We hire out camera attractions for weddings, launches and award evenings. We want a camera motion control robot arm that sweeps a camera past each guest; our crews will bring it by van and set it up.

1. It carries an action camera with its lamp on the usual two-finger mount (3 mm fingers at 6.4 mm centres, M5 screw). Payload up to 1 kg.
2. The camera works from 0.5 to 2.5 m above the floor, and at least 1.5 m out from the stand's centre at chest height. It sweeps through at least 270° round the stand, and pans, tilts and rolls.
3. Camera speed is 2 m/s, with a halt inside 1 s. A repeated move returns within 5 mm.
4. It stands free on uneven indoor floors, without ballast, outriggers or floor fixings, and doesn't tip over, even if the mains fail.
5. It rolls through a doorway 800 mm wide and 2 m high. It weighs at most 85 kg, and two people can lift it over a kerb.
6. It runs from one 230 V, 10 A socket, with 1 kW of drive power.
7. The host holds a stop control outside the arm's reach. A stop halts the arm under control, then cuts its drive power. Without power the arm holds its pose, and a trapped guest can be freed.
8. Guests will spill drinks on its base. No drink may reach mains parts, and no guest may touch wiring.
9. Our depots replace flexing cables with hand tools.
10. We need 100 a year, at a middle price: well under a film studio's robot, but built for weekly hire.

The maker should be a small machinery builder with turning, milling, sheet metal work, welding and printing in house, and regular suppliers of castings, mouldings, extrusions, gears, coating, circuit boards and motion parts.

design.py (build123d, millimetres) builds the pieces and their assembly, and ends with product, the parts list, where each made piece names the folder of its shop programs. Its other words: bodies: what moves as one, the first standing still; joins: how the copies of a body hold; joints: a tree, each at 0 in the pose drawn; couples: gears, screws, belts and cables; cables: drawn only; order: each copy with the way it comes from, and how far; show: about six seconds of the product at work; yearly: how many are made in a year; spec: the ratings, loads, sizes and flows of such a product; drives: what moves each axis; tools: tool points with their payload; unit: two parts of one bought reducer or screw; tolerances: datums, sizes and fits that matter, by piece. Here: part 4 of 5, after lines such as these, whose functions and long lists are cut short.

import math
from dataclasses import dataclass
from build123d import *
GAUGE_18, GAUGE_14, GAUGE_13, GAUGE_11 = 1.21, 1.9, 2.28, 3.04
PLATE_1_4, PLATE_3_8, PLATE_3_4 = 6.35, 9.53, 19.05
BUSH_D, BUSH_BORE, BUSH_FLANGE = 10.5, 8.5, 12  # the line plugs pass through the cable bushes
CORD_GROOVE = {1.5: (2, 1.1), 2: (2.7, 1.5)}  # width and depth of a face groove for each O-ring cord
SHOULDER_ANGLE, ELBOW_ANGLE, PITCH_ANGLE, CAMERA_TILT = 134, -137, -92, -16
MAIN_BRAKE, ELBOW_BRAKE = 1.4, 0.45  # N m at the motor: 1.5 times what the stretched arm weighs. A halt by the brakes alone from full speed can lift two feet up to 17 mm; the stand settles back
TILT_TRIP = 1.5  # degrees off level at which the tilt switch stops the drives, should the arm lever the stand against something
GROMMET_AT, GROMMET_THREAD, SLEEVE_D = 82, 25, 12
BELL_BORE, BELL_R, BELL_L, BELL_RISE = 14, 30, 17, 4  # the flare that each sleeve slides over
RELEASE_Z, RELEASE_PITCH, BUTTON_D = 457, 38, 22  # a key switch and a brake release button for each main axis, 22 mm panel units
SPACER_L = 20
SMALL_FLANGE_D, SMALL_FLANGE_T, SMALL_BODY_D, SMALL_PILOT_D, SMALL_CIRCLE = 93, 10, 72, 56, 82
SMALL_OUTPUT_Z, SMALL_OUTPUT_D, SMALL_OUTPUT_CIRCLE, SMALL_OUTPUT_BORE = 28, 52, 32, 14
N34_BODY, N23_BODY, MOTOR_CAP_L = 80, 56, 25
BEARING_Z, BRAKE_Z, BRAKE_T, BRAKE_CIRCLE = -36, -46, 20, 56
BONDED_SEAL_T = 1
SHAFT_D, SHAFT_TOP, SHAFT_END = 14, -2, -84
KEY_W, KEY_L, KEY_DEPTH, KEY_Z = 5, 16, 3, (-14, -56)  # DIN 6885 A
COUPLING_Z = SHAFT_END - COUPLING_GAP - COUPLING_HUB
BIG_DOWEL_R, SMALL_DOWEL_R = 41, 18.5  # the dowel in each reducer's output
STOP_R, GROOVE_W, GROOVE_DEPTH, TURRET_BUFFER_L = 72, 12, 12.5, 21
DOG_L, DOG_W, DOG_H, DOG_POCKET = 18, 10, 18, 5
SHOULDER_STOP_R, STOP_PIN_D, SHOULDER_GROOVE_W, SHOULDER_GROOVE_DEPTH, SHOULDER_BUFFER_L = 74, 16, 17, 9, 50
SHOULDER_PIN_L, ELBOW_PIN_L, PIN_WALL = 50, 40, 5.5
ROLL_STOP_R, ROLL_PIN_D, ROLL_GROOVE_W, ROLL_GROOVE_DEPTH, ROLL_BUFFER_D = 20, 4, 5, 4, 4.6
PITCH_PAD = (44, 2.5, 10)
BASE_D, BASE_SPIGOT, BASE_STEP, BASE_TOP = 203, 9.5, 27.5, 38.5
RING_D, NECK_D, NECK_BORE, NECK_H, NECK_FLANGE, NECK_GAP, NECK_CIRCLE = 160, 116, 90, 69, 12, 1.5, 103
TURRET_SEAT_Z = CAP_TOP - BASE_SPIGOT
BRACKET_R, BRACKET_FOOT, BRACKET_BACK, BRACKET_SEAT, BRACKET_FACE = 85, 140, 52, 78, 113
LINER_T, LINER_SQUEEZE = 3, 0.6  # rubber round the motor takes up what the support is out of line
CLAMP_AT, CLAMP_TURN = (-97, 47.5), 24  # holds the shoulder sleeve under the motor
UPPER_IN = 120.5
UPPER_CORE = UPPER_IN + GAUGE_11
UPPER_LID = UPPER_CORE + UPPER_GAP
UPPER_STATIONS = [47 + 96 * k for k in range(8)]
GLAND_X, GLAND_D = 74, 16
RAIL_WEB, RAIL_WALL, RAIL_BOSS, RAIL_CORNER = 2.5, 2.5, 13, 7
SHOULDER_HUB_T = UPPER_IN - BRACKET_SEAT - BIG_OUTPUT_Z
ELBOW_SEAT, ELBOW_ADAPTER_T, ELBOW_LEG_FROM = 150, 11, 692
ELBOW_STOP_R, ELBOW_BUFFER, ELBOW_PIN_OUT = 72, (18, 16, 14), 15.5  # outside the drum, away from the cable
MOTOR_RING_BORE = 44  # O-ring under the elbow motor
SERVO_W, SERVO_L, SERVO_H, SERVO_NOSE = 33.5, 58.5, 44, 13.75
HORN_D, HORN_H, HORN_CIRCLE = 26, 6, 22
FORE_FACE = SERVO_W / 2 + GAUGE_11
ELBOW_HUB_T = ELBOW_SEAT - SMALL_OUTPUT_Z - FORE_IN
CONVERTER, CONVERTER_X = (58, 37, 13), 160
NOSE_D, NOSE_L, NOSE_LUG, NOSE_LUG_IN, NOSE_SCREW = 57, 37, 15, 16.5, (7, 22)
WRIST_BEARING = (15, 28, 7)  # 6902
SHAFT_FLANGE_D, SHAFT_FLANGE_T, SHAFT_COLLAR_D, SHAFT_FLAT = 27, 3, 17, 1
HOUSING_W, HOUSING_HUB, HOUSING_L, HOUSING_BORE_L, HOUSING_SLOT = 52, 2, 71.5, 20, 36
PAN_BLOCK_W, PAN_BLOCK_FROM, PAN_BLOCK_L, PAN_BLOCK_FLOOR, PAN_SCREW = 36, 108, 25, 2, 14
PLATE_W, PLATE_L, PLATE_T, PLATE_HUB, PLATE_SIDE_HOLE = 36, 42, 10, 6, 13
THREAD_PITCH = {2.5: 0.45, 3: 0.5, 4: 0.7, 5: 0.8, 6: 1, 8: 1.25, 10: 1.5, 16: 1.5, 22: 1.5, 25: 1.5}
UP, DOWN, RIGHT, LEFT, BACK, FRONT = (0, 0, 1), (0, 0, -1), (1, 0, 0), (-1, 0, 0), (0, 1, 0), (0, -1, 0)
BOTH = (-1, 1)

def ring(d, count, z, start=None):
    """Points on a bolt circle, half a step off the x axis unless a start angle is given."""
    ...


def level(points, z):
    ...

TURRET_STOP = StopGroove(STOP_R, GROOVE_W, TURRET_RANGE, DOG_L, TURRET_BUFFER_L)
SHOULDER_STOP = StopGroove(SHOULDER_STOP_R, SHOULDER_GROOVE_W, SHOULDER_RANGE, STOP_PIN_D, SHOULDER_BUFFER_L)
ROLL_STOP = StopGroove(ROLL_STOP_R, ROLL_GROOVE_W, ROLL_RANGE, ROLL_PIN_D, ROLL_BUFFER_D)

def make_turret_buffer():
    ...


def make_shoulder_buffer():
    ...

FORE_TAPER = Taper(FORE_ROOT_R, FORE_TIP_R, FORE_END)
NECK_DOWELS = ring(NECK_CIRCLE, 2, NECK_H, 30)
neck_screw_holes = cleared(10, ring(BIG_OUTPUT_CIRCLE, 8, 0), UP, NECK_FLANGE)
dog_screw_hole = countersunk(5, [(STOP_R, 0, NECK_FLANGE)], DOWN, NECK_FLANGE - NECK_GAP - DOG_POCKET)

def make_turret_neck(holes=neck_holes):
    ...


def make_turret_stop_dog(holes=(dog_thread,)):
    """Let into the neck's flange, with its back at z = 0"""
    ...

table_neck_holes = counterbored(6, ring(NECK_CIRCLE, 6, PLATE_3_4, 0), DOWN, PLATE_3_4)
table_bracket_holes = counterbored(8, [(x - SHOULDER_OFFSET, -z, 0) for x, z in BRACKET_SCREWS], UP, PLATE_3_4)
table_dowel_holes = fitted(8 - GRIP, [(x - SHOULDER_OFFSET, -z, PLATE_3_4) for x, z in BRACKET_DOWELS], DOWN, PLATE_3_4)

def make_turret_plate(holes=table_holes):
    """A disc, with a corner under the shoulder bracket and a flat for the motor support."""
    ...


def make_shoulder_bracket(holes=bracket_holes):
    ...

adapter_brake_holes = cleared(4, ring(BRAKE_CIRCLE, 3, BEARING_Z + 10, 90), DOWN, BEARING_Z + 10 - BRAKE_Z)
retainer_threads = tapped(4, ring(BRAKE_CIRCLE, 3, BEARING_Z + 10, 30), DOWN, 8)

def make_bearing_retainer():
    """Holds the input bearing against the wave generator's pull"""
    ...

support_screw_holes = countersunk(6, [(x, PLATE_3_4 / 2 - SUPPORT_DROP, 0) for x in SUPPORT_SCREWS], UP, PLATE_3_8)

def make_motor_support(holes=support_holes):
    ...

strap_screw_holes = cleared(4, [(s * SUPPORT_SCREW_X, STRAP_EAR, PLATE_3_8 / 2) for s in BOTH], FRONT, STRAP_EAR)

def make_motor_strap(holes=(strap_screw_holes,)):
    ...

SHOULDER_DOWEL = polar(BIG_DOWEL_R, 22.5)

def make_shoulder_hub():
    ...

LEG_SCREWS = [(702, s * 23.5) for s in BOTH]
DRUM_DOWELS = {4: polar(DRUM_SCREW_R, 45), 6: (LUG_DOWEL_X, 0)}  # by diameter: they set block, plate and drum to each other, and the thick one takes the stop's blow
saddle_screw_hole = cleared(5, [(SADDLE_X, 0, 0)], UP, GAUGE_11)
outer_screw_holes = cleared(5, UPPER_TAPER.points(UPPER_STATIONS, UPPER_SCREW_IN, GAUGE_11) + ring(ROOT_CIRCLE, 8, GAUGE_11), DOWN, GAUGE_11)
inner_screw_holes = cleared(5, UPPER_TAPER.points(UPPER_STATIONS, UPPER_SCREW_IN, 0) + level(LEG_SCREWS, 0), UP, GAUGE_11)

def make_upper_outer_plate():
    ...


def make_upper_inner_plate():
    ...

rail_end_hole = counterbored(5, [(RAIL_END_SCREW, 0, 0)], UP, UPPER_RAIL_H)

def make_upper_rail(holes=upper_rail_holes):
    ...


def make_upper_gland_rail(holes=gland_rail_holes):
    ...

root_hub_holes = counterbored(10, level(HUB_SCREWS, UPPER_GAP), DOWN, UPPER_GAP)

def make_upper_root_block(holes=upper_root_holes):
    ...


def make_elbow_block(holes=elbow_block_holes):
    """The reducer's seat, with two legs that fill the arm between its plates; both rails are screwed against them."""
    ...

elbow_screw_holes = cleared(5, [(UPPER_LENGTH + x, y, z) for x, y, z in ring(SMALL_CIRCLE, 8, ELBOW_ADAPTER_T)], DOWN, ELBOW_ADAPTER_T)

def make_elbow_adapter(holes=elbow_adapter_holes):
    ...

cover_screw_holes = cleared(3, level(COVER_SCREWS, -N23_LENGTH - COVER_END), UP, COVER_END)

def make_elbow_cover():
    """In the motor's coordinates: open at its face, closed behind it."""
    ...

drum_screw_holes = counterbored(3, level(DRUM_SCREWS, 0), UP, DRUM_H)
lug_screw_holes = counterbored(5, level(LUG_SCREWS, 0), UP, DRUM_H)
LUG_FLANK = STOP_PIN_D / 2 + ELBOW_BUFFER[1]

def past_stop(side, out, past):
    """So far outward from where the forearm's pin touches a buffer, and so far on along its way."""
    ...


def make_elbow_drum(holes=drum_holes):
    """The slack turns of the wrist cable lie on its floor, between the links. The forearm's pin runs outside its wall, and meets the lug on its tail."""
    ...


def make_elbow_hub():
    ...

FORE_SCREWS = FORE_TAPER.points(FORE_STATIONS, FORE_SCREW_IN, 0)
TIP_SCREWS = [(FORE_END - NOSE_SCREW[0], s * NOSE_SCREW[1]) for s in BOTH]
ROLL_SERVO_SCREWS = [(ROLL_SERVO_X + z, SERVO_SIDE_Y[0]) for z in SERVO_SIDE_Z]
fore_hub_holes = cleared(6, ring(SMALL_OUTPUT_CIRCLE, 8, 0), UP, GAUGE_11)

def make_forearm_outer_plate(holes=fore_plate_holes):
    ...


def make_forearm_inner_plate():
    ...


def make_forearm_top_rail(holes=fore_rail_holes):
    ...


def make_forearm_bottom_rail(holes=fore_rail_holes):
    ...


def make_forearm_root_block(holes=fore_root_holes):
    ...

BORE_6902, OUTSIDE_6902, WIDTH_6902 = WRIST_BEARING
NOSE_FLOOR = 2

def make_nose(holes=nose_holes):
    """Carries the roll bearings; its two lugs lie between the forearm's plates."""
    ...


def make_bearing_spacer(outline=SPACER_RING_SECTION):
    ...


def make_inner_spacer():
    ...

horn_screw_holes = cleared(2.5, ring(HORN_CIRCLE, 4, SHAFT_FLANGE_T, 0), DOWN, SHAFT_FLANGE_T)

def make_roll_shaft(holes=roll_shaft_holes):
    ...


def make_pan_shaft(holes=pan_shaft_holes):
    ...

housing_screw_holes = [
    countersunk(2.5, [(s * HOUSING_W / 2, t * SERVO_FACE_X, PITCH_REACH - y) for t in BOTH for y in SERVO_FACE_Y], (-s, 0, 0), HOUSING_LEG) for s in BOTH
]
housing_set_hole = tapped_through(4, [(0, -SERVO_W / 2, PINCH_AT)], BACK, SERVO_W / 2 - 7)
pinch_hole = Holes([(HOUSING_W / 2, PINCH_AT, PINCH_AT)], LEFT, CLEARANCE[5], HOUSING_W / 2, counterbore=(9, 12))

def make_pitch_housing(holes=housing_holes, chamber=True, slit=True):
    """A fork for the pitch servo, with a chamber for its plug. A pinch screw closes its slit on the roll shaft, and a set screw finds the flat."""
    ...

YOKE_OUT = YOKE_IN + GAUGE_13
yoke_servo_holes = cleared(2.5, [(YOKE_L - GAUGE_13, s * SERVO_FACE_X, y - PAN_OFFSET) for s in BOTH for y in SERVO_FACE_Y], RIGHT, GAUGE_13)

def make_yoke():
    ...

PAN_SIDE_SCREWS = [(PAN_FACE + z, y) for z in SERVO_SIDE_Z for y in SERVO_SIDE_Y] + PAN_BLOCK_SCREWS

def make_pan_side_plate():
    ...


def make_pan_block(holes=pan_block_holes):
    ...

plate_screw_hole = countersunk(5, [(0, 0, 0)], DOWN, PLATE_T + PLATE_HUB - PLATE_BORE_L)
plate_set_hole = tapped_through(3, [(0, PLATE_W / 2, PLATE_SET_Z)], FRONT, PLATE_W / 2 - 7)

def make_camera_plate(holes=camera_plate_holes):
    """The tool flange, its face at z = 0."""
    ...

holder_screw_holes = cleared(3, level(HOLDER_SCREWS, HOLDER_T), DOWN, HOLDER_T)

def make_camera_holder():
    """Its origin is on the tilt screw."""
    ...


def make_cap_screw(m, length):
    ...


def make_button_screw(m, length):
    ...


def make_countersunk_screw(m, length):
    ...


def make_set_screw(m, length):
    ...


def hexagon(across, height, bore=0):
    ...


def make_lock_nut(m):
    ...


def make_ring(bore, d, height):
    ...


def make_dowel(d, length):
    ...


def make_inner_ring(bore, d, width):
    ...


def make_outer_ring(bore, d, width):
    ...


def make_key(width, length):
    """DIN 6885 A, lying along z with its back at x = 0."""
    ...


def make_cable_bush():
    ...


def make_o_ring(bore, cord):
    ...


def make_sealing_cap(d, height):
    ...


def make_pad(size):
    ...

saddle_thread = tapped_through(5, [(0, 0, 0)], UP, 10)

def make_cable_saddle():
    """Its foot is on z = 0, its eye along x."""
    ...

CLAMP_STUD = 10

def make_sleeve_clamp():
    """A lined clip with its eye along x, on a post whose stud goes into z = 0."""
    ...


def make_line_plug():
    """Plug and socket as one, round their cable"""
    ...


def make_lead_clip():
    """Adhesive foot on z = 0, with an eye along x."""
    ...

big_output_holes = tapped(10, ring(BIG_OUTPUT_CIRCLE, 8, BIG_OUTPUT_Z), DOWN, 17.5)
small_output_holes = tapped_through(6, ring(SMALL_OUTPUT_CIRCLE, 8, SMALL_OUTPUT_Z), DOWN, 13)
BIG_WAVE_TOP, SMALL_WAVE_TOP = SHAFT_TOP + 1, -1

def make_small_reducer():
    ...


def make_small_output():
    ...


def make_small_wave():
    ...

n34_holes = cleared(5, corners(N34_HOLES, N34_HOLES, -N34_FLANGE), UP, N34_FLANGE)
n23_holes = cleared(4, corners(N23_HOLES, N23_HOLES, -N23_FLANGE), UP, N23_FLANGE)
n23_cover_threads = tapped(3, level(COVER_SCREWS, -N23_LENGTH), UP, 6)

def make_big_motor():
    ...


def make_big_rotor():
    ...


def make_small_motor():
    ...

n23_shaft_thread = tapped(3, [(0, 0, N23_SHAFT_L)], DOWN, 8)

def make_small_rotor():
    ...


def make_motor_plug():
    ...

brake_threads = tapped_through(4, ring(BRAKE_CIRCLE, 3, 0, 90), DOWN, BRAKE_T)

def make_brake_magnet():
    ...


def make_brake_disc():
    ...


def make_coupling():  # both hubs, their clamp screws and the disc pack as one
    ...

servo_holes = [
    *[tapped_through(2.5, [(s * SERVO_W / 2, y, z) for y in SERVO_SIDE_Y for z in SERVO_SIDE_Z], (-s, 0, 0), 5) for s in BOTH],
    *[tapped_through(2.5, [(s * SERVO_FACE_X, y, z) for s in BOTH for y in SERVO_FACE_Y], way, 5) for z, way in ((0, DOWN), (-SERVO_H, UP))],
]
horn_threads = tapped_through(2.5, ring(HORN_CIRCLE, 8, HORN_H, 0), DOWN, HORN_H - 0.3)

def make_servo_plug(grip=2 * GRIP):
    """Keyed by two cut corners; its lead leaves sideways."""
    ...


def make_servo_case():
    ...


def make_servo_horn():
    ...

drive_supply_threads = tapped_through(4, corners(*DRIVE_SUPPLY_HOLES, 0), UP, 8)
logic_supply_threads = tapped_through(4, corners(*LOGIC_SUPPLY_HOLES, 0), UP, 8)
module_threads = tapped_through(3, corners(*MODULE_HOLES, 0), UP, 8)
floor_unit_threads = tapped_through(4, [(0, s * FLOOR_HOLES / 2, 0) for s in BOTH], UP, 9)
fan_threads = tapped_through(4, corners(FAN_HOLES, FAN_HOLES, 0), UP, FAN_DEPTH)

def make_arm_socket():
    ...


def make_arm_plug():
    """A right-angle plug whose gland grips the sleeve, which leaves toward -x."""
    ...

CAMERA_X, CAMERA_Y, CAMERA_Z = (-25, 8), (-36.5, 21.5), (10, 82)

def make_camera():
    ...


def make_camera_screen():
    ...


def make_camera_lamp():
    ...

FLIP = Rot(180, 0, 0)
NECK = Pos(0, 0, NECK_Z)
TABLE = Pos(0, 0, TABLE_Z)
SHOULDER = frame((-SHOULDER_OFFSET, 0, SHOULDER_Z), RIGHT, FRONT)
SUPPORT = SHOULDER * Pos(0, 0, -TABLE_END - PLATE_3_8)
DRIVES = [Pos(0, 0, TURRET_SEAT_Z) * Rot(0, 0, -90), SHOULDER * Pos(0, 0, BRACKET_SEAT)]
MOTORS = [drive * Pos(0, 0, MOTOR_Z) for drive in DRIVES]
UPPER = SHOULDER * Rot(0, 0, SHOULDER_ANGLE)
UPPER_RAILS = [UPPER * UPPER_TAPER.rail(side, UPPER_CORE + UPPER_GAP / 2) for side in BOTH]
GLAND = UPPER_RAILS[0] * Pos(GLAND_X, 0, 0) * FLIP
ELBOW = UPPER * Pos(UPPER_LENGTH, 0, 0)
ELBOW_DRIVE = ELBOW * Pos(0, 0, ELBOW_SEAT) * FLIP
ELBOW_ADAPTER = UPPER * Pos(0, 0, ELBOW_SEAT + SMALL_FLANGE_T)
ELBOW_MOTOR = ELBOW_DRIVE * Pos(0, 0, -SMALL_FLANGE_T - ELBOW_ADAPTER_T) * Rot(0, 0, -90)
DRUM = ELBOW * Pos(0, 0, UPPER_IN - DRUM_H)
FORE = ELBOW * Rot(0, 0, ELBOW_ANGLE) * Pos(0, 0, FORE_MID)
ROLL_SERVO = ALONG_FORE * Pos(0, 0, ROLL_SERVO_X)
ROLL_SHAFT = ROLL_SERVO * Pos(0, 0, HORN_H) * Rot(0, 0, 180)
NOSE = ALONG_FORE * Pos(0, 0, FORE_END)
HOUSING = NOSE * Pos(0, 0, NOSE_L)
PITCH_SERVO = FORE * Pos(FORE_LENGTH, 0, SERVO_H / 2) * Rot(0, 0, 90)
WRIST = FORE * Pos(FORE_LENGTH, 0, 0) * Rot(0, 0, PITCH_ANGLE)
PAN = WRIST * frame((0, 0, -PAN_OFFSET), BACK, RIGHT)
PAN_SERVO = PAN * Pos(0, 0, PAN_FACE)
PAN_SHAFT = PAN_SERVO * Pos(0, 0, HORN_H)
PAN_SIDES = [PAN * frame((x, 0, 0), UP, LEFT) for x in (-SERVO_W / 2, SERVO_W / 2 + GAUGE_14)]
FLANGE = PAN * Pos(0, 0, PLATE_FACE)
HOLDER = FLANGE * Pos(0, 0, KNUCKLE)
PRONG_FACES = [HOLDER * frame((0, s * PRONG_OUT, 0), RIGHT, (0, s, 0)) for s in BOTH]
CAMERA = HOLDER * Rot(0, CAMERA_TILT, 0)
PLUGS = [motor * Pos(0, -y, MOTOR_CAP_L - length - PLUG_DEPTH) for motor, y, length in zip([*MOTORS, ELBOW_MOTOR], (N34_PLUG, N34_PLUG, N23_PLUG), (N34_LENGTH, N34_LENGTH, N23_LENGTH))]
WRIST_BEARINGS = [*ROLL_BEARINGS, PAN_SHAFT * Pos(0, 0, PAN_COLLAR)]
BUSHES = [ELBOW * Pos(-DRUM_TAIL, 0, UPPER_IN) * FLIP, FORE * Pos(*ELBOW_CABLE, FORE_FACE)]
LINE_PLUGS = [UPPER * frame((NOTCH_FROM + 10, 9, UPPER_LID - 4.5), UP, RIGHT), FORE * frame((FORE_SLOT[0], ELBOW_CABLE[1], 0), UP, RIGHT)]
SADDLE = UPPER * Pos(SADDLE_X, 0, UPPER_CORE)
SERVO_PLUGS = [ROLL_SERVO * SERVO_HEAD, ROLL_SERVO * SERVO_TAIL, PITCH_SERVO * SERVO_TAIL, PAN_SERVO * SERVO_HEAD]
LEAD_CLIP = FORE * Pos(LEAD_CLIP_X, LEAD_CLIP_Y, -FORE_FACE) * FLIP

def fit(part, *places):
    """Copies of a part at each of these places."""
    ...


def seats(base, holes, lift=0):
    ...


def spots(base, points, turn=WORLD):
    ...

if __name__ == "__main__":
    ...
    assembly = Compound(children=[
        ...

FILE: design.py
        *fit(make_bearing_retainer(), *[drive * Pos(0, 0, BEARING_Z + 10) for drive in DRIVES]),  # Bearing retainer
        *fit(make_button_screw(4, 8), *[p for drive in DRIVES for p in seats(drive, retainer_threads, GAUGE_13)]),  # Retainer screw, thread lock
        *fit(make_key(KEY_W, KEY_L), *[drive * Pos(SHAFT_D / 2 - KEY_DEPTH, 0, z) for drive in DRIVES for z in KEY_Z]),  # Shaft key
        *fit(make_ring(5.3, 20, 1.5), *[drive * Pos(0, 0, BIG_WAVE_TOP) for drive in DRIVES]),  # Shaft washer
        *fit(make_cap_screw(5, 12), *[drive * Pos(0, 0, BIG_WAVE_TOP + 1.5) for drive in DRIVES]),  # Shaft screw, thread lock
        *fit(make_coupling(), *[drive * Pos(0, 0, COUPLING_Z) for drive in DRIVES]),  # Coupling
        *fit(make_big_motor(), *MOTORS),  # Main motor
        *fit(make_big_rotor(), *MOTORS),  # Main motor rotor
        *fit(make_cap_screw(5, 20), *[p for motor in MOTORS for p in seats(motor, n34_holes)]),  # Main motor screw, thread lock
        *fit(make_motor_plug(), *PLUGS),  # Motor plug

        DRIVES[0] * Pos(0, 0, BRAKE_Z) * make_brake_magnet(),  # Turret brake-1
        DRIVES[0] * Pos(0, 0, BRAKE_Z) * make_brake_disc(),  # Turret brake disc-1
        DRIVES[1] * Pos(0, 0, BRAKE_Z) * make_brake_magnet(),  # Shoulder brake-1
        DRIVES[1] * Pos(0, 0, BRAKE_Z) * make_brake_disc(),  # Shoulder brake disc-1
        *fit(make_ring(4.1, 7.2, BONDED_SEAL_T), *[p for drive in DRIVES for p in seats(drive, adapter_brake_holes)]),  # Bonded seal washer
        *fit(make_cap_screw(4, 30), *[p for drive in DRIVES for p in seats(drive, adapter_brake_holes, BONDED_SEAL_T)]),  # Brake screw, thread lock
        *fit(make_turret_buffer(), *[Pos(0, 0, TURRET_SEAT_Z) * p for p in TURRET_STOP.pads(BASE_TOP - GROOVE_DEPTH)]),  # Turret buffer
        *fit(make_shoulder_buffer(), *[SHOULDER * p for p in SHOULDER_STOP.pads(BRACKET_FACE - SHOULDER_GROOVE_DEPTH, 90)]),  # Shoulder buffer
        NECK * make_turret_neck(),  # Turret neck-1
        NECK * Pos(STOP_R, 0, NECK_GAP + DOG_POCKET) * Rot(0, 0, 90) * make_turret_stop_dog(),  # Turret stop dog-1
        seats(NECK, dog_screw_hole)[0] * make_countersunk_screw(5, 20),  # Dog screw, thread lock-1
        *fit(make_dowel(6, 20), NECK * Pos(0, -BIG_DOWEL_R, -12.5), UPPER * Pos(*SHOULDER_DOWEL, UPPER_CORE - 12.5)),  # Output dowel
        *fit(make_cap_screw(10, 25), *spots(NECK, level(neck_screw_holes.places, NECK_FLANGE))),  # Neck screw, thread lock
        *fit(make_dowel(6, 20), *spots(NECK, level(NECK_DOWELS, NECK_H - 9))),  # Neck dowel
        TABLE * make_turret_plate(),  # Turret plate-1
        *fit(make_cap_screw(6, 25), *seats(TABLE, table_neck_holes)),  # Turret plate screw, thread lock
        TABLE * Pos(*CLAMP_AT, PLATE_3_4) * Rot(0, 0, CLAMP_TURN) * make_sleeve_clamp(),  # Sleeve clamp-1
        SHOULDER * make_shoulder_bracket(),  # Shoulder bracket-1
        *fit(make_dowel(8, 24), *spots(TABLE, level(table_dowel_holes.places, PLATE_3_4 - 15))),  # Bracket dowel
        *fit(make_cap_screw(8, 25), *seats(TABLE, table_bracket_holes)),  # Bracket screw, thread lock
        SUPPORT * make_ring(N34_BODY, N34_BODY + 2 * LINER_T, PLATE_3_8),  # Motor liner-1
        SUPPORT * make_motor_support(),  # Motor support-1
        *fit(make_countersunk_screw(6, 20), *seats(SUPPORT, support_screw_holes)),  # Support screw, thread lock
        SUPPORT * make_motor_strap(),  # Motor strap-1
        *fit(make_cap_screw(4, 20), *seats(SUPPORT, strap_screw_holes)),  # Strap screw, thread lock

        UPPER * Pos(0, 0, UPPER_IN - SHOULDER_HUB_T) * make_shoulder_hub(),  # Shoulder hub-1
        UPPER * Pos(0, 0, UPPER_IN) * make_upper_inner_plate(),  # Upper arm inner plate-1
        UPPER * Pos(0, 0, UPPER_LID) * make_upper_outer_plate(),  # Upper arm outer plate-1
        UPPER * Pos(0, 0, UPPER_CORE) * make_upper_root_block(),  # Upper arm root block-1
        UPPER * Pos(SHOULDER_STOP_R, 0, BRACKET_FACE - SHOULDER_GROOVE_DEPTH + 0.5) * make_dowel(STOP_PIN_D, SHOULDER_PIN_L),  # Shoulder stop pin-1
        UPPER_RAILS[0] * make_upper_gland_rail(),  # Upper arm gland rail-1
        UPPER_RAILS[1] * make_upper_rail(),  # Upper arm rail-1
        *fit(make_cap_screw(5, 20), *[seats(rail, rail_end_hole)[0] for rail in UPPER_RAILS]),  # Rail end screw, thread lock
        GLAND * make_arm_socket(),  # Arm socket-1
        GLAND * make_arm_plug(),  # Arm plug-1
        GLAND * Pos(0, 0, -RAIL_WEB - 4) * hexagon(19, 4, GLAND_D),  # Gland nut-1
        SADDLE * make_cable_saddle(),  # Cable saddle-1
        seats(UPPER * Pos(0, 0, UPPER_IN), saddle_screw_hole)[0] * make_button_screw(5, 12),  # Saddle screw, thread lock-1
        *fit(make_button_screw(5, 12), *seats(UPPER * Pos(0, 0, UPPER_IN), inner_screw_holes)),  # Upper arm inner screw, thread lock
        *fit(make_button_screw(5, 12), *seats(UPPER * Pos(0, 0, UPPER_LID), outer_screw_holes)),  # Upper arm outer screw, thread lock
        *fit(make_cap_screw(10, 60), *seats(UPPER * Pos(0, 0, UPPER_CORE), root_hub_holes)),  # Shoulder screw
        UPPER * Pos(0, 0, UPPER_CORE) * make_elbow_block(),  # Elbow block-1
        ELBOW_DRIVE * make_small_reducer(),  # Elbow reducer-1
        ELBOW_DRIVE * Rot(0, 0, -ELBOW_ANGLE) * make_small_output(),  # Elbow reducer output-1
        ELBOW_MOTOR * Pos(0, 0, SMALL_FLANGE_T + ELBOW_ADAPTER_T) * make_small_wave(),  # Elbow wave generator-1
        ELBOW_ADAPTER * make_elbow_adapter(),  # Elbow adapter-1
        ELBOW * Pos(0, 0, ELBOW_SEAT + SMALL_FLANGE_T + CORD_GROOVE[1.5][1] / 2) * make_o_ring(SMALL_PILOT_D, 1.5),  # Elbow adapter O-ring-1
        ELBOW_MOTOR * Pos(0, 0, CORD_GROOVE[2][1] / 2) * make_o_ring(MOTOR_RING_BORE, 2),  # Elbow motor O-ring-1
        ELBOW_DRIVE * Pos(0, 0, SMALL_OUTPUT_Z - 9) * make_sealing_cap(SMALL_OUTPUT_BORE, 4),  # Elbow output cap-1
        *fit(make_cap_screw(5, 30), *seats(ELBOW_ADAPTER, elbow_screw_holes)),  # Elbow reducer screw
        ELBOW_MOTOR * make_small_motor(),  # Elbow motor-1
        ELBOW_MOTOR * make_small_rotor(),  # Elbow motor rotor-1
        *fit(make_cap_screw(4, 14), *seats(ELBOW_MOTOR, n23_holes)),  # Elbow motor screw, thread lock
        ELBOW_DRIVE * Pos(0, 0, SMALL_WAVE_TOP) * make_ring(3.2, 12, 1),  # Elbow shaft washer-1
        ELBOW_DRIVE * Pos(0, 0, SMALL_WAVE_TOP + 1) * make_cap_screw(3, 8),  # Elbow shaft screw, thread lock-1
        ELBOW_MOTOR * make_elbow_cover(),  # Elbow cover-1
        *fit(make_button_screw(3, 8), *seats(ELBOW_MOTOR, cover_screw_holes)),  # Cover screw
        DRUM * make_elbow_drum(),  # Elbow drum-1
        *fit(make_cap_screw(3, 25), *seats(DRUM, drum_screw_holes)),  # Drum screw, thread lock
        *fit(make_cap_screw(5, 25), *seats(DRUM, lug_screw_holes)),  # Lug screw, thread lock
        ELBOW * Pos(*DRUM_DOWELS[4], UPPER_CORE - 11) * make_dowel(4, 20),  # Drum dowel-1
        ELBOW * Pos(*DRUM_DOWELS[6], UPPER_CORE - 11) * make_dowel(6, 20),  # Lug dowel-1
        *fit(make_pad(ELBOW_BUFFER), *[DRUM * past_stop(side, 0, LUG_FLANK - ELBOW_BUFFER[1] / 2) * Pos(0, 0, 0.5) for side in BOTH]),  # Elbow buffer
        *fit(make_line_plug(), *LINE_PLUGS),  # Line plug

        FORE * Pos(0, 0, FORE_FACE + ELBOW_HUB_T) * FLIP * make_elbow_hub(),  # Elbow hub-1
        FORE * Pos(0, 0, SERVO_W / 2) * make_forearm_inner_plate(),  # Forearm inner plate-1
        FORE * Pos(0, 0, -FORE_FACE) * make_forearm_outer_plate(),  # Forearm outer plate-1
        FORE * Pos(0, 0, -SERVO_W / 2) * make_forearm_root_block(),  # Forearm root block-1
        FORE * Pos(ELBOW_STOP_R, 0, FORE_FACE + ELBOW_PIN_OUT - ELBOW_PIN_L) * make_dowel(STOP_PIN_D, ELBOW_PIN_L),  # Elbow stop pin-1
        FORE * Pos(-SMALL_DOWEL_R, 0, FORE_FACE - 12.5) * make_dowel(4, 40),  # Elbow dowel-1
        FORE * Pos(CONVERTER_X, 0, SERVO_W / 2) * FLIP * make_pad(CONVERTER),  # Wrist converter-1
        FORE * FORE_TAPER.rail(1, 0) * make_forearm_top_rail(),  # Forearm top rail-1
        FORE * FORE_TAPER.rail(-1, 0) * make_forearm_bottom_rail(),  # Forearm bottom rail-1
        *fit(make_button_screw(5, 12), *spots(FORE, level(FORE_SCREWS, FORE_FACE)), *spots(FORE, level(FORE_SCREWS, -FORE_FACE), FLIP)),  # Forearm screw, thread lock
        *fit(make_cap_screw(5, 12), *spots(FORE, level(TIP_SCREWS, FORE_FACE)), *spots(FORE, level(TIP_SCREWS, -FORE_FACE), FLIP)),  # Nose screw, thread lock
        *fit(make_button_screw(2.5, 6), *spots(FORE, level(ROLL_SERVO_SCREWS, FORE_FACE)), *spots(FORE, level(ROLL_SERVO_SCREWS, -FORE_FACE), FLIP)),  # Roll servo screw, thread lock
        *fit(make_cap_screw(6, 70), *seats(FORE * Pos(0, 0, -FORE_FACE), fore_hub_holes)),  # Elbow screw, thread lock
        *fit(make_servo_case(), ROLL_SERVO, PITCH_SERVO, PAN_SERVO),  # Servo
        *fit(make_servo_horn(), ROLL_SERVO, WRIST * Pos(0, 0, SERVO_H / 2), PAN_SERVO),  # Servo horn
        WRIST * Pos(0, 0, -SERVO_H / 2) * FLIP * make_servo_horn(),  # Servo idler-1
        *fit(make_servo_plug(), *SERVO_PLUGS),  # Servo plug
        LEAD_CLIP * make_lead_clip(),  # Lead clip-1
        NOSE * make_nose(),  # Nose-1
        *fit(make_dowel(ROLL_BUFFER_D, ROLL_GROOVE_DEPTH - 0.2), *[NOSE * p for p in ROLL_STOP.buffers(NOSE_L - ROLL_GROOVE_DEPTH)]),  # Roll buffer
        *fit(make_outer_ring(*WRIST_BEARING), *WRIST_BEARINGS),  # Wrist bearing outer
        *fit(make_inner_ring(*WRIST_BEARING), *WRIST_BEARINGS),  # Wrist bearing inner
        NOSE * Pos(0, 0, NOSE_FLOOR + WIDTH_6902) * make_bearing_spacer(),  # Bearing spacer-1
        NOSE * Pos(0, 0, NOSE_FLOOR + WIDTH_6902) * make_inner_spacer(),  # Inner spacer-1
        ROLL_SHAFT * make_roll_shaft(),  # Roll shaft-1
        *fit(make_cap_screw(2.5, 8), *seats(ROLL_SHAFT, horn_screw_holes), *seats(PAN_SHAFT, horn_screw_holes)),  # Horn screw, thread lock
        HOUSING * make_pitch_housing(),  # Pitch housing-1
        seats(HOUSING, pinch_hole)[0] * make_cap_screw(5, 25),  # Pinch screw, thread lock-1
        HOUSING * Pos(ROLL_STOP_R, 0, 0.5 - ROLL_GROOVE_DEPTH) * make_dowel(ROLL_PIN_D, 16),  # Roll stop pin-1
        *fit(make_pad(PITCH_PAD), *spots(HOUSING, [(0, s * (SERVO_W + PITCH_PAD[1]) / 2, HOUSING_SLOT - PITCH_PAD[2]) for s in BOTH])),  # Pitch buffer
        seats(HOUSING, housing_set_hole, BORE_6902 / 2 - SHAFT_FLAT + 10 - SERVO_W / 2)[0] * make_set_screw(4, 10),  # Housing set screw, thread lock-1
        *fit(make_countersunk_screw(2.5, 8), *[p for holes in housing_screw_holes for p in seats(HOUSING, holes)]),  # Pitch servo screw, thread lock
        WRIST * make_yoke(),  # Yoke-1
        *fit(make_button_screw(2.5, 6), *spots(WRIST, ring(HORN_CIRCLE, 4, YOKE_OUT)), *spots(WRIST, ring(HORN_CIRCLE, 4, -YOKE_OUT), FLIP)),  # Yoke screw, thread lock
        *fit(make_button_screw(2.5, 6), *seats(WRIST, yoke_servo_holes)),  # Pan servo screw, thread lock
        *fit(make_pan_side_plate(), *PAN_SIDES),  # Pan side plate
        *fit(make_button_screw(2.5, 6), *spots(PAN_SIDES[0], level(PAN_SIDE_SCREWS, GAUGE_14)), *spots(PAN_SIDES[1], level(PAN_SIDE_SCREWS, 0), FLIP)),  # Pan side screw, thread lock
        PAN * Pos(0, 0, PAN_BLOCK_FROM) * make_pan_block(),  # Pan block-1
        PAN_SHAFT * make_pan_shaft(),  # Pan shaft-1
        *fit(make_cable_bush(), *BUSHES),  # Cable bush
        FLANGE * make_camera_plate(),  # Camera plate-1
        seats(FLANGE, plate_screw_hole)[0] * make_countersunk_screw(5, 12),  # Camera plate screw, thread lock-1
        seats(FLANGE, plate_set_hole, BORE_6902 / 2 - SHAFT_FLAT + 10 - PLATE_W / 2)[0] * make_set_screw(3, 10),  # Camera plate set screw, thread lock-1
        HOLDER * make_camera_holder(),  # Camera holder-1
        *fit(make_ring(3.2, 7, 0.5), *seats(FLANGE, holder_screw_holes)),  # Holder washer
        *fit(make_cap_screw(3, 10), *seats(FLANGE, holder_screw_holes, 0.5)),  # Holder screw
        PRONG_FACES[1] * make_ring(5.3, 10, 1),  # Tilt washer-1
        PRONG_FACES[1] * Pos(0, 0, 1) * make_cap_screw(5, 25),  # Tilt screw-1
        PRONG_FACES[0] * make_lock_nut(5),  # Tilt nut-1
        CAMERA * make_camera(),  # Camera-1
        CAMERA * make_camera_screen(),  # Camera screen-1
        CAMERA * Pos(-14, CAMERA_Y[0], 68) * Rot(0, 12, 0) * make_camera_lamp(),  # Camera lamp-1
    ])


# ---------------------------------------------------------------- product
def named(*items):
    """Copies by name: "Pin" is Pin-1, ("Pin", 3) the first three, ("Pin", 4, 6) the fourth to sixth."""
    out = []
    for item in items:
        name, *span = (item, 1) if isinstance(item, str) else item
        out += [f"{name}-{k}" for k in range(span[0] if len(span) > 1 else 1, span[-1] + 1)]
    return out


def point(base, p=(0, 0, 0)):
    return [round(v, 3) for v in (base * Pos(p)).position]


def direction(base, v):
    return [round(c, 6) for c in (base * Pos(v)).position - base.position]


def put(copies, base, way, travel):
    return {"put": copies, "from": direction(base, way), "travel": travel}


def put_by(copies, base, *moves):
    return {"put": copies, "path": [direction(base, move) for move in moves]}


def group(name, first, *steps):
    return {"group": name, "steps": [{"put": first}, *steps]}


def joined(how, hosts, guests):
    """Each guest joined to its host, or all to one."""
    return [[guest, hosts[k * len(hosts) // len(guests)], how] for k, guest in enumerate(guests)]


def hinge(name, on, moves, base, limits=None, **more):
    return {"name": name, "type": "hinge", "on": on, "moves": moves, "at": point(base), "axis": direction(base, UP), **({"range": limits} if limits else {}), **more}


def thread(d, start, end, male=False):
    return {"male": male, "d": d, "pitch": THREAD_PITCH[d], "from": list(start), "to": list(end)}


def threads(*sets):
    return [thread(h.tap, p, Vector(p) + Vector(h.along) * h.thread) for h in sets for p in h.places]


def made(material, finish, *names):
    return {name: {"folder": name.lower().replace(" ", "_"), "material": material, "finish": finish} for name in names}


def bought(name, finish, grams=None, material=None, tapped_holes=None, **more):
    given = {"grams": grams, "material": material, "threads": tapped_holes}
    return {"bought": name, "finish": finish, **{k: v for k, v in given.items() if v}, **more}


def standard(finish, sizes):
    return {name: {"bought": size, "finish": finish} for name, size in sizes.items()}


def dowelled(seat, holes):
    return {"general": "ISO 2768-mK", "datums": [list(seat)], "features": [{"at": list(p), "size": "H7", "position": 0.025} for p in holes]}


def lead(d, finish, *stretches):
    """A cable along straight runs; each stretch is (body, frame, corners...), and a corner is bent to 3.3 diameters unless it names its radius."""
    track = [(body, Vector(point(base, p[:3])), p[3] if len(p) > 3 else 3.3 * d) for body, base, *points in stretches for p in points]
    runs = [(b[1] - a[1]).normalized() for a, b in zip(track, track[1:])]
    through = [(*track[0][:2], runs[0])]
    for (body, corner, radius), before, after in zip(track[1:], runs, runs[1:]):
        back = radius * math.tan(math.radians(before.get_angle(after) / 2))
        through += [(body, corner - before * back, before), (body, corner + after * back, after)] if back > 0.1 else [(body, corner, after)]
    through.append((*track[-1][:2], runs[-1]))
    return {"d": d, "finish": finish, "through": [[body, [round(v, 2) for v in p], [round(v, 4) for v in way]] for body, p, way in through]}


GLOSS, ANODISED, MATT, RUBBER = "#0c0d10 paint", "#121317 anodised aluminium", "#17181b plastic", "black rubber"
ALLOY, STEEL, PIN_STEEL, BLACK_STEEL = "aluminium 6061-T6", "mild steel S235", "bearing steel 100Cr6", "blackened steel"
CASTER = "levelling caster 60F with ratchet foot, 250 kg"
MAIN_REDUCER = "strain wave reducer unit size 40, 100:1, with crossed-roller output bearing and seals"
ELBOW_REDUCER = "strain wave reducer unit size 20, 100:1, with crossed-roller output bearing and seals"
MAIN_MOTOR = "NEMA 34 servo motor 48 V 750 W, 2.4 N m, with built-in CAN drive, its brake-control output, and multi-turn absolute encoder"
ELBOW_MOTOR_UNIT = f"NEMA 23 servo motor 48 V 200 W, 0.64 N m, with shaft seal, built-in CAN drive, its brake-control output, multi-turn absolute encoder and {ELBOW_BRAKE} N m power-off brake"
BRAKE = f"spring-applied brake 24 V 7 W, {MAIN_BRAKE} N m"
SERVO = "RS-485 bus servo 12 V, 10.6 N m stall, 40 rpm, with metal gears and 12-bit absolute output encoder"
CAMERA_UNIT = "action camera with its own battery and Wi-Fi link, in its media frame, with lamp"
PENDANT_UNIT = "hand-held stop pendant 24 V with a latching two-channel emergency stop, a reset button and 5 m of lead"
RATIO = 100
MAIN_AXES = ("Turret", "Shoulder")
PLATE_SCREWS = len(UPPER_STATIONS) * 2

PIECES = {
    **made(STEEL, GLOSS, "Beam", "Beam cap", "Caster pad", "Rear cross member", "Front cross member", "Nut bar", "Shelf", "Handle", "Deck", "Drip pan", "Foot pan"),
    **made(ALLOY, GLOSS, "Pedestal foot", "Pedestal tube", "Pedestal cap", "Upper arm inner plate", "Upper arm outer plate", "Forearm inner plate", "Forearm outer plate"),
    **made("aluminium 5052-H32", GLOSS, "Service panel"),
    **made("aluminium 5052-H32", "aluminium", "Electrics plate", "Supply tray", "Bearing retainer", "Pan side plate"),
    **made("aluminium 5052-H32", ANODISED, "Yoke"),
    **made(
        ALLOY, ANODISED, "Turret base", "Turret neck", "Turret plate", "Shoulder bracket", "Motor support", "Motor strap", "Shoulder hub", "Upper arm root block",
        "Upper arm gland rail", "Upper arm rail", "Elbow block", "Elbow adapter", "Elbow drum", "Elbow hub", "Forearm root block", "Forearm top rail",
        "Forearm bottom rail", "Nose", "Pitch housing", "Pan block", "Camera plate", "Motor adapter", "Lifting bar",
    ),
    **made(ALLOY, "aluminium", "Bearing spacer", "Inner spacer"),
    **made("steel C45", BLACK_STEEL, "Input shaft", "Turret stop dog"),
    **made("stainless steel 303", "stainless steel", "Roll shaft", "Pan shaft"),
    **made("PA12", MATT, "Elbow cover", "Camera holder", "Vent hood"),
    **made("acrylic", "black plastic", "Radio window"),
    **made("FR4", "green plastic", "Controller board"),
    **made("TPU", RUBBER, "Turret buffer", "Shoulder buffer"),
    **standard("zinc steel", {
        "Handle screw": "ISO4762 M5x12", "Caster screw": "ISO4762 M6x20", "Supply screw": "ISO7380 M4x8", "Earth stud": "STUD M4x12", "Earth nut": "ISO10511 M4",
        "Foot washer": "ISO7089 M8", "Foot bolt": "ISO4017 M8x30", "Module screw": "ISO7380 M3x10", "Plate screw": "ISO7380 M4x12", "Wall screw": "ISO7380 M4x12",
        "Board standoff": "STANDOFF M3x10", "Board screw": "ISO7380 M3x8", "Frame clinch nut": "CLINCH M4", "Rail clinch nut": "CLINCH M4", "Rail screw": "ISO7380 M4x6",
        "Shaft screw, thread lock": "ISO4762 M5x12", "Retainer screw, thread lock": "ISO7380 M4x8", "Brake screw, thread lock": "ISO4762 M4x30",
        "Neck screw, thread lock": "ISO4762 M10x25", "Strap screw, thread lock": "ISO4762 M4x20", "Shoulder screw": "ISO4762 M10x60",
        "Upper arm inner screw, thread lock": "ISO7380 M5x12", "Upper arm outer screw, thread lock": "ISO7380 M5x12", "Elbow motor screw, thread lock": "ISO4762 M4x14",
        "Elbow shaft screw, thread lock": "ISO4762 M3x8", "Cover screw": "ISO7380 M3x8", "Forearm screw, thread lock": "ISO7380 M5x12",
        "Nose screw, thread lock": "ISO4762 M5x12", "Elbow screw, thread lock": "ISO4762 M6x70", "Horn screw, thread lock": "ISO4762 M2.5x8",
        "Camera plate screw, thread lock": "ISO10642 M5x12", "Tilt screw": "ISO4762 M5x25", "Tilt washer": "ISO7089 M5", "Tilt nut": "ISO7040 M5",
        "Floor screw": "ISO10642 M4x16", "Limiter screw": "ISO7380 M3x8", "Saddle screw, thread lock": "ISO7380 M5x12",
    }),
    **standard("steel", {
        "Input bearing outer": "BEARING 6003", "Input bearing inner": "BEARING 6003", "Wrist bearing outer": "BEARING 6902", "Wrist bearing inner": "BEARING 6902",
        "Neck dowel": "ISO2338 6x20", "Bracket dowel": "ISO2338 8x24", "Output dowel": "ISO2338 6x20", "Drum dowel": "ISO2338 4x20", "Elbow dowel": "ISO2338 4x40",
        "Lug dowel": "ISO2338 6x20",
    }),
    **standard(RUBBER, {"Adapter O-ring": "ORING 100x2", "Elbow adapter O-ring": "ORING 56x1.5", "Elbow motor O-ring": "ORING 44x2"}),
    **standard(BLACK_STEEL, {
        "Caster nut": "ISO7040 M6", "Inlet screw": "ISO7380 M3x8", "Tray screw": "ISO7380 M4x8", "Deck screw": "ISO7380 M4x10", "Fan screw": "ISO7380 M4x20",
        "Socket screw": "ISO7380 M3x8", "Panel screw": "ISO7380 M4x8", "Hood screw": "ISO7380 M4x8", "Turret base screw, thread lock": "ISO4762 M6x20", "Reducer screw": "ISO4762 M8x45",
        "Main motor screw, thread lock": "ISO4762 M5x20", "Turret plate screw, thread lock": "ISO4762 M6x25", "Bracket screw, thread lock": "ISO4762 M8x25",
        "Support screw, thread lock": "ISO10642 M6x20", "Elbow reducer screw": "ISO4762 M5x30", "Drum screw, thread lock": "ISO4762 M3x25",
        "Roll servo screw, thread lock": "ISO7380 M2.5x6", "Housing set screw, thread lock": "ISO4026 M4x10", "Pitch servo screw, thread lock": "ISO10642 M2.5x8",
        "Yoke screw, thread lock": "ISO7380 M2.5x6", "Pan servo screw, thread lock": "ISO7380 M2.5x6", "Pan side screw, thread lock": "ISO7380 M2.5x6",
        "Camera plate set screw, thread lock": "ISO4026 M3x10", "Holder screw": "ISO4762 M3x10", "Holder washer": "ISO7089 M3",
        "Dog screw, thread lock": "ISO10642 M5x20", "Rail end screw, thread lock": "ISO4762 M5x20", "Pinch screw, thread lock": "ISO4762 M5x25",
        "Lug screw, thread lock": "ISO4762 M5x25",
    }),
    "Shoulder stop pin": bought(f"hardened dowel pin DIN 6325 {STOP_PIN_D} m6 x {SHOULDER_PIN_L}", "steel", material=PIN_STEEL),
    "Elbow stop pin": bought(f"hardened dowel pin DIN 6325 {STOP_PIN_D} m6 x {ELBOW_PIN_L}", "steel", material=PIN_STEEL),
    "Roll stop pin": bought("hardened dowel pin DIN 6325 4 m6 x 16", "steel", material=PIN_STEEL),
    "Shaft seal": bought("radial shaft seal DIN 3760 A 20 x 30 x 7", RUBBER, material="rubber NBR"),
    "Output cap": bought("sealing cap 32 x 7", RUBBER, material="rubber NBR"),
    "Elbow output cap": bought("sealing cap 14 x 4", RUBBER, material="rubber NBR"),
    "Bonded seal washer": bought("bonded seal washer M4, steel with an NBR lip", "zinc steel", material="steel"),
    "Handle washer": bought("wide washer ISO 7093 for M5", BLACK_STEEL, material="steel"),
    "Bar pin": bought("ball-lock pin 8 mm, for a grip of 38 mm", "steel", 30, "steel"),
    "Shaft washer": bought("mudguard washer 5.3 x 20 x 1.5", "zinc steel", material="steel"),
    "Elbow shaft washer": bought("mudguard washer 3.2 x 12 x 1", "zinc steel", material="steel"),
    "Shaft key": bought("parallel key DIN 6885 A 5 x 5 x 16", "steel", material="steel"),
    "Plate spacer": bought("hexagon spacer M4 x 20", "brass", material="brass", tapped_holes=[thread(4, (0, 0, 0), (0, 0, SPACER_L))]),
    "Caster plate": bought(CASTER, "zinc steel", 230, "steel"),
    "Caster body": bought(CASTER, GLOSS, 330, "aluminium"),
    "Caster foot": bought(CASTER, RUBBER, 110),
    "Caster ratchet": bought(CASTER, "zinc steel", 70, "steel"),
    "Caster axle": bought(CASTER, "zinc steel", 15, "steel"),
    "Caster wheel": bought(CASTER, MATT, 45, "PA6"),
    "Mains inlet": bought("IEC C14 inlet 250 V 10 A with fuse and filter", MATT, 70),
    "Mains switch": {"bought": "SWITCH rocker", "finish": "#c0281e plastic"},
    "Drive supply": bought("power supply 100-240 V to 48 V 1000 W", "aluminium", 1950, tapped_holes=threads(drive_supply_threads)),
    "Logic supply": bought("power supply 100-240 V to 24 V 150 W", "aluminium", 480, tapped_holes=threads(logic_supply_threads)),
    "Earth ring terminal": bought("ring terminal M4", "brass", material="brass"),
    "Deck grommet": bought("grommet 40 x 48", RUBBER, material="rubber EPDM"),

    "Cap grommet": bought("nylon bell-mouth bush M25 x 1.5, bore 14", MATT, material="PA6", tapped_holes=[thread(GROMMET_THREAD, (0, 0, 0), (0, 0, BELL_RISE - BELL_L), True)]),
    "Sleeve clip": bought("adhesive cable clip for 12 mm", MATT, material="PA6"),
    "Cable saddle": bought("cable saddle for 6 mm, with an M5 insert", MATT, material="PA6", tapped_holes=threads(saddle_thread)),
    "Sleeve clamp": bought("rubber-lined cable clamp for 12 mm, on a post with an M6 stud", BLACK_STEEL, material="steel", tapped_holes=[thread(6, (0, 0, 0), (0, 0, -CLAMP_STUD), True)]),
    "Cable bush": bought(f"nylon cable bush {BUSH_BORE} x {BUSH_D}", MATT, material="PA6"),
    "Lead clip": bought("adhesive cable clip for 5 mm", MATT, material="PA6"),
    "Line plug": bought("keyed in-line plug and socket, 4 poles, 60 V 5 A", MATT, 6),
    "Servo plug": bought("keyed latching plug, 4 poles, 15 A", MATT, 2, "PA6"),
    "Fan": bought("fan 80 x 25, 24 V 2 W, with M4 inserts", MATT, 85, tapped_holes=threads(fan_threads)),
    "Fan guard": bought("finger guard for an 80 mm fan", MATT, 12, "ABS"),
    "Antenna": bought("adhesive 2.4 GHz antenna with U.FL lead", MATT, 2),
    "Network socket": bought("D-series chassis socket, 10 poles, for the pendant's two stop channels and its reset, and the service link", MATT, 20),
    "Pendant plug": bought("latching right-angle plug, 10 poles", MATT, 25),
    "Pendant case": bought(PENDANT_UNIT, "#26282d plastic", 170),
    "Emergency stop button": bought(PENDANT_UNIT, "#c0281e plastic", 55),
    "Reset button": bought(PENDANT_UNIT, "#2050b0 plastic", 30),
    "Release key switch": bought("key switch 22 mm, one NO contact, 30 V 2 A, key out only when off", MATT, 45, tapped_holes=[thread(BUTTON_D, (0, 0, 0), (0, 0, -16), True)]),
    "Release button": bought("guarded momentary push button 22 mm, one NO contact, 30 V 2 A", MATT, 30, tapped_holes=[thread(BUTTON_D, (0, 0, 0), (0, 0, -16), True)]),
    "Release battery": bought("battery box with three 9 V lithium primary cells, 27 V 0.8 Ah", MATT, 140, tapped_holes=threads(floor_unit_threads)),
    "Tilt switch": bought(f"two-axis tilt switch 24 V, two NC contacts, opens {TILT_TRIP} degrees off level", MATT, 70, tapped_holes=threads(floor_unit_threads)),
    "Inrush limiter": bought("DC inrush limiter 60 V 25 A, precharges at 3 A and then bypasses itself", "aluminium", 80, tapped_holes=threads(module_threads)),
    "Button nut": bought("fixing nut M22 x 1.5", "brass", material="brass", tapped_holes=[thread(BUTTON_D, (0, 0, 0), (0, 0, 5))]),
    "Braking resistor": bought("shunt regulator 56 V with braking resistor, 25 W mean", "aluminium", 90, tapped_holes=threads(module_threads)),
    "Wrist converter": bought("potted DC converter 48 V to 12 V 15 A, with current limit", "aluminium", 70),
    "DIN rail": bought("top-hat rail EN 60715 35 x 7.5, 110 long", "zinc steel", material="steel"),
    "Safety relay": bought("two-channel safety relay 24 V with monitored reset, feedback loop, and instant and 1 s delayed contacts, clip-on", "#e0b820 plastic", 190),
    "Contactor": bought("DC contactor 60 V 25 A with a mirror contact, coil 24 V, clip-on", "#8a8d92 plastic", 230),
    "Terminal block": bought("terminal block, 20 ways, 32 A, with a fuse for each motor and for the wrist, clip-on", "#8a8d92 plastic", 140),
    "Main reducer": bought(MAIN_REDUCER, BLACK_STEEL, 2900, "steel"),
    "Main reducer output": bought(MAIN_REDUCER, "steel", 1500, "steel", threads(big_output_holes)),
    "Main wave generator": bought(MAIN_REDUCER, "steel", 600, "steel"),
    "Coupling": bought("clamp-hub single-disc coupling 39 x 34, bores 12.7 and 14, 10 N m", "aluminium", 85, "aluminium"),
    "Main motor": bought(MAIN_MOTOR, "aluminium", 1600),
    "Main motor rotor": bought(MAIN_MOTOR, "steel", 700, "steel"),
    "Motor plug": bought("keyed latching plug with cable clamp, 48 V 30 A power and 6 signal ways", "white plastic", 12, "PA6"),
    **{f"{axis} brake": bought(BRAKE, BLACK_STEEL, 420, "steel", threads(brake_threads)) for axis in MAIN_AXES},
    **{f"{axis} brake disc": bought(BRAKE, "steel", 70, "steel") for axis in MAIN_AXES},
    "Motor liner": bought("self-adhesive rubber strip 9.5 x 3", RUBBER, material="rubber EPDM"),
    "Elbow buffer": bought("polyurethane pad 95 Shore A, 18 x 16 x 14", RUBBER, material="TPU"),
    "Roll buffer": bought("polyurethane plug 95 Shore A, 4.6 x 3.8", RUBBER, material="TPU"),
    "Pitch buffer": bought("self-adhesive polyurethane pad 70 Shore A, 44 x 10 x 2.5", RUBBER, material="TPU"),
    "Arm socket": bought("keyed panel socket M16, 60 V, 4 power and 8 signal ways", "aluminium", 12, "aluminium", [thread(GLAND_D, (0, 0, 0), (0, 0, -9), True)]),
    "Arm plug": bought("latching right-angle plug with gland for 12 mm, 60 V, 4 power and 8 signal ways", "aluminium", 25, "aluminium"),
    "Gland nut": bought("gland lock nut M16 x 1.5", "brass", material="brass", tapped_holes=[thread(GLAND_D, (0, 0, 0), (0, 0, 4))]),
    "Elbow reducer": bought(ELBOW_REDUCER, "steel", 620, "steel"),
    "Elbow reducer output": bought(ELBOW_REDUCER, "steel", 250, "steel", threads(small_output_holes)),
    "Elbow wave generator": bought(ELBOW_REDUCER, "steel", 110, "steel"),
    "Elbow motor": bought(ELBOW_MOTOR_UNIT, "aluminium", 720, tapped_holes=threads(n23_cover_threads)),
    "Elbow motor rotor": bought(ELBOW_MOTOR_UNIT, "steel", 280, "steel", threads(n23_shaft_thread)),
    "Servo": bought(SERVO, "#26282d plastic", 155, "aluminium", threads(*servo_holes)),
    "Servo horn": bought(SERVO, "aluminium", 10, "aluminium", threads(horn_threads)),
    "Servo idler": bought(SERVO, "aluminium", 8, "aluminium", threads(horn_threads)),
    "Camera": bought(CAMERA_UNIT, "#6c6e73 plastic", 230, prop=True),
    "Camera screen": bought(CAMERA_UNIT, "#2a2b30 plastic", 5, prop=True),
    "Camera lamp": bought(CAMERA_UNIT, "#85878c plastic", 35, prop=True),
}

CASTER_NUMBERS = range(1, 5)


def rotor_parts(k):
    """All that turns with a main motor."""
    single = ("Main motor rotor", "Coupling", "Input shaft", "Input bearing inner", "Main wave generator", "Shaft washer", "Shaft screw, thread lock")
    return [f"{name}-{k}" for name in single] + named(("Shaft key", 2 * k - 1, 2 * k), f"{MAIN_AXES[k - 1]} brake disc")


BODIES = {
    "frame": named("Pedestal tube"),
    **{f"caster {k}": [f"Caster {part}-{k}" for part in ("body", "foot", "ratchet", "axle")] for k in CASTER_NUMBERS},
    **{f"caster wheel {k}": [f"Caster wheel-{k}"] for k in CASTER_NUMBERS},
    "turret rotor": rotor_parts(1),
    "turret": named(
        "Main reducer output", "Output cap", "Output dowel", "Turret neck", "Turret stop dog", "Dog screw, thread lock", ("Neck screw, thread lock", 8), ("Neck dowel", 2),
        "Turret plate", ("Turret plate screw, thread lock", 6), "Sleeve clamp", "Shoulder bracket", ("Bracket dowel", 2), ("Bracket screw, thread lock", 4), ("Shoulder buffer", 2),
        "Motor support", ("Support screw, thread lock", 3), "Motor strap", ("Strap screw, thread lock", 2), "Shoulder brake", ("Brake screw, thread lock", 4, 6),
        ("Bonded seal washer", 4, 6), ("Reducer screw", 9, 16), ("Main motor screw, thread lock", 5, 8), ("Retainer screw, thread lock", 4, 6), "Motor liner",
    ) + ["Main reducer-2", "Motor adapter-2", "Adapter O-ring-2", "Shaft seal-2", "Input bearing outer-2", "Bearing retainer-2", "Main motor-2", "Motor plug-2"],
    "shoulder rotor": rotor_parts(2),
    "upper arm": named(
        ("Main reducer output", 2, 2), ("Output cap", 2, 2), ("Output dowel", 2, 2), "Shoulder hub", "Upper arm inner plate", "Upper arm outer plate", "Upper arm root block",
        "Shoulder stop pin", "Upper arm gland rail", "Upper arm rail", ("Rail end screw, thread lock", 2), "Arm socket", "Arm plug", "Gland nut",
        ("Upper arm inner screw, thread lock", PLATE_SCREWS + len(LEG_SCREWS)), ("Upper arm outer screw, thread lock", PLATE_SCREWS + 8), ("Shoulder screw", 8), "Elbow block", "Elbow reducer",
        "Elbow adapter", "Elbow adapter O-ring", "Elbow motor O-ring", ("Elbow reducer screw", 8), "Elbow motor", ("Elbow motor screw, thread lock", 4), ("Motor plug", 3, 3),
        "Elbow cover", ("Cover screw", 2), "Elbow drum", ("Drum screw, thread lock", 3), ("Lug screw, thread lock", 2), "Drum dowel", "Lug dowel", ("Elbow buffer", 2), "Cable bush", "Line plug",
        "Cable saddle", "Saddle screw, thread lock",
    ),
    "elbow rotor": named("Elbow motor rotor", "Elbow wave generator", "Elbow shaft washer", "Elbow shaft screw, thread lock"),
    "forearm": named(
        "Elbow reducer output", "Elbow output cap", "Elbow hub", "Elbow dowel", "Forearm inner plate", "Forearm outer plate", "Forearm root block", "Elbow stop pin",
        "Forearm top rail", "Forearm bottom rail", ("Forearm screw, thread lock", 20), ("Nose screw, thread lock", 4), ("Roll servo screw, thread lock", 4),
        ("Elbow screw, thread lock", 8), "Servo", ("Servo plug", 2), "Nose", ("Roll buffer", 2), ("Wrist bearing outer", 2), "Bearing spacer", ("Cable bush", 2, 2),
        ("Line plug", 2, 2), "Wrist converter", "Lead clip",
    ),
    "wrist": named(
        "Servo horn", "Roll shaft", ("Horn screw, thread lock", 4), ("Wrist bearing inner", 2), "Inner spacer", "Pitch housing", "Pinch screw, thread lock",
        "Housing set screw, thread lock", "Roll stop pin", ("Pitch buffer", 2), ("Pitch servo screw, thread lock", 8), ("Servo", 2, 2), ("Servo plug", 3, 3),
    ),
    "yoke": named(
        ("Servo horn", 2, 2), "Servo idler", "Yoke", ("Yoke screw, thread lock", 8), ("Pan servo screw, thread lock", 4), ("Servo", 3, 3), ("Servo plug", 4, 4),
        ("Pan side plate", 2), ("Pan side screw, thread lock", 16), "Pan block", ("Wrist bearing outer", 3, 3),
    ),
    "camera mount": named(
        ("Servo horn", 3, 3), "Pan shaft", ("Horn screw, thread lock", 5, 8), ("Wrist bearing inner", 3, 3), "Camera plate", "Camera plate screw, thread lock",
        "Camera plate set screw, thread lock", "Camera holder", ("Holder screw", 2), ("Holder washer", 2), "Tilt screw", "Tilt washer", "Tilt nut", "Camera",
        "Camera screen", "Camera lamp",
    ),
}

JOINS = [
    # MIG welds in the steel base, TIG welds in the aluminium pedestal
    *joined("weld", named(("Beam", 2)), named(("Beam cap", 4))),
    *joined("weld", ["Beam-1", "Beam-2", "Beam-1", "Beam-2"], named(("Caster pad", 4))),
    *[[piece, beam, "weld"] for piece in named("Rear cross member", "Front cross member", "Shelf") for beam in named(("Beam", 2))],
    ["Shelf-1", "Rear cross member-1", "weld"],
    *joined("weld", named("Rear cross member", "Front cross member"), named(("Nut bar", 2))),
    *joined("weld", named("Pedestal tube"), named("Pedestal foot", "Pedestal cap")),
    *joined("weld", named("Deck"), named("Drip pan", "Foot pan")),
    ["Mains switch-1", "Rear cross member-1", "snap"],
    *joined("rests", named(("Beam", 2)), named(("Lifting bar", 2))),
    *joined("snap", named(("Beam", 2)), named(("Bar pin", 2))),
    # Self-clinching studs, nuts and standoffs
    *joined("press", named("Rear cross member", "Supply tray", "Deck", "Electrics plate"), named(("Earth stud", 4))),
    *joined("press", named("Rear cross member", "Front cross member"), named(("Frame clinch nut", 10))),
    *joined("press", named("Electrics plate"), named(("Board standoff", 4), ("Rail clinch nut", 4))),
    ["Deck grommet-1", "Deck-1", "snap"],
    ["Radio window-1", "Pedestal tube-1", "glue"],  # an elastic bond, which lets the acrylic grow
    *joined("glue", named("Pedestal tube"), named(("Sleeve clip", 2))),
    ["Antenna-1", "Radio window-1", "glue"],
    *joined("snap", ["DIN rail-1", "DIN rail-1", "DIN rail-1", "DIN rail-2"], named("Safety relay", ("Contactor", 2), "Terminal block")),
    ["Pendant case-1", "Deck-1", "rests"],
    *joined("press", named(("Motor adapter", 2)), named(("Input bearing outer", 2))),
    *joined("press", named(("Motor adapter", 2)), named(("Shaft seal", 2))),
    *joined("press", named(("Main reducer output", 2), "Elbow reducer output"), named(("Output cap", 2), "Elbow output cap")),
    *joined("press", named(("Input shaft", 2)), named(("Input bearing inner", 2))),
    *joined("press", named(("Input shaft", 2)), named(("Shaft key", 4))),
    *joined("clamp", named(("Input shaft", 2)), named(("Coupling", 2))),
    *joined("clamp", named(("Main motor rotor", 2)), named(("Coupling", 2))),
    # The plugs latch in their sockets
    *joined("press", named(("Main motor", 2), "Elbow motor", "Arm socket", "Network socket"), named(("Motor plug", 3), "Arm plug", "Pendant plug")),
    *joined("press", ["Servo-1", *named(("Servo", 3))], named(("Servo plug", 4))),
    *joined("glue", named("Turret base", "Shoulder bracket", "Elbow drum", "Nose", "Pitch housing"), named(*[(f"{axis} buffer", 2) for axis in (*MAIN_AXES, "Elbow", "Roll", "Pitch")])),
    *joined("press", named("Turret neck"), named("Output dowel", ("Neck dowel", 2))),
    *joined("press", named("Turret plate"), named(("Bracket dowel", 2))),
    *joined("press", named("Upper arm root block"), named("Shoulder stop pin", ("Output dowel", 2, 2))),
    *joined("press", named("Elbow block"), named("Drum dowel", "Lug dowel")),
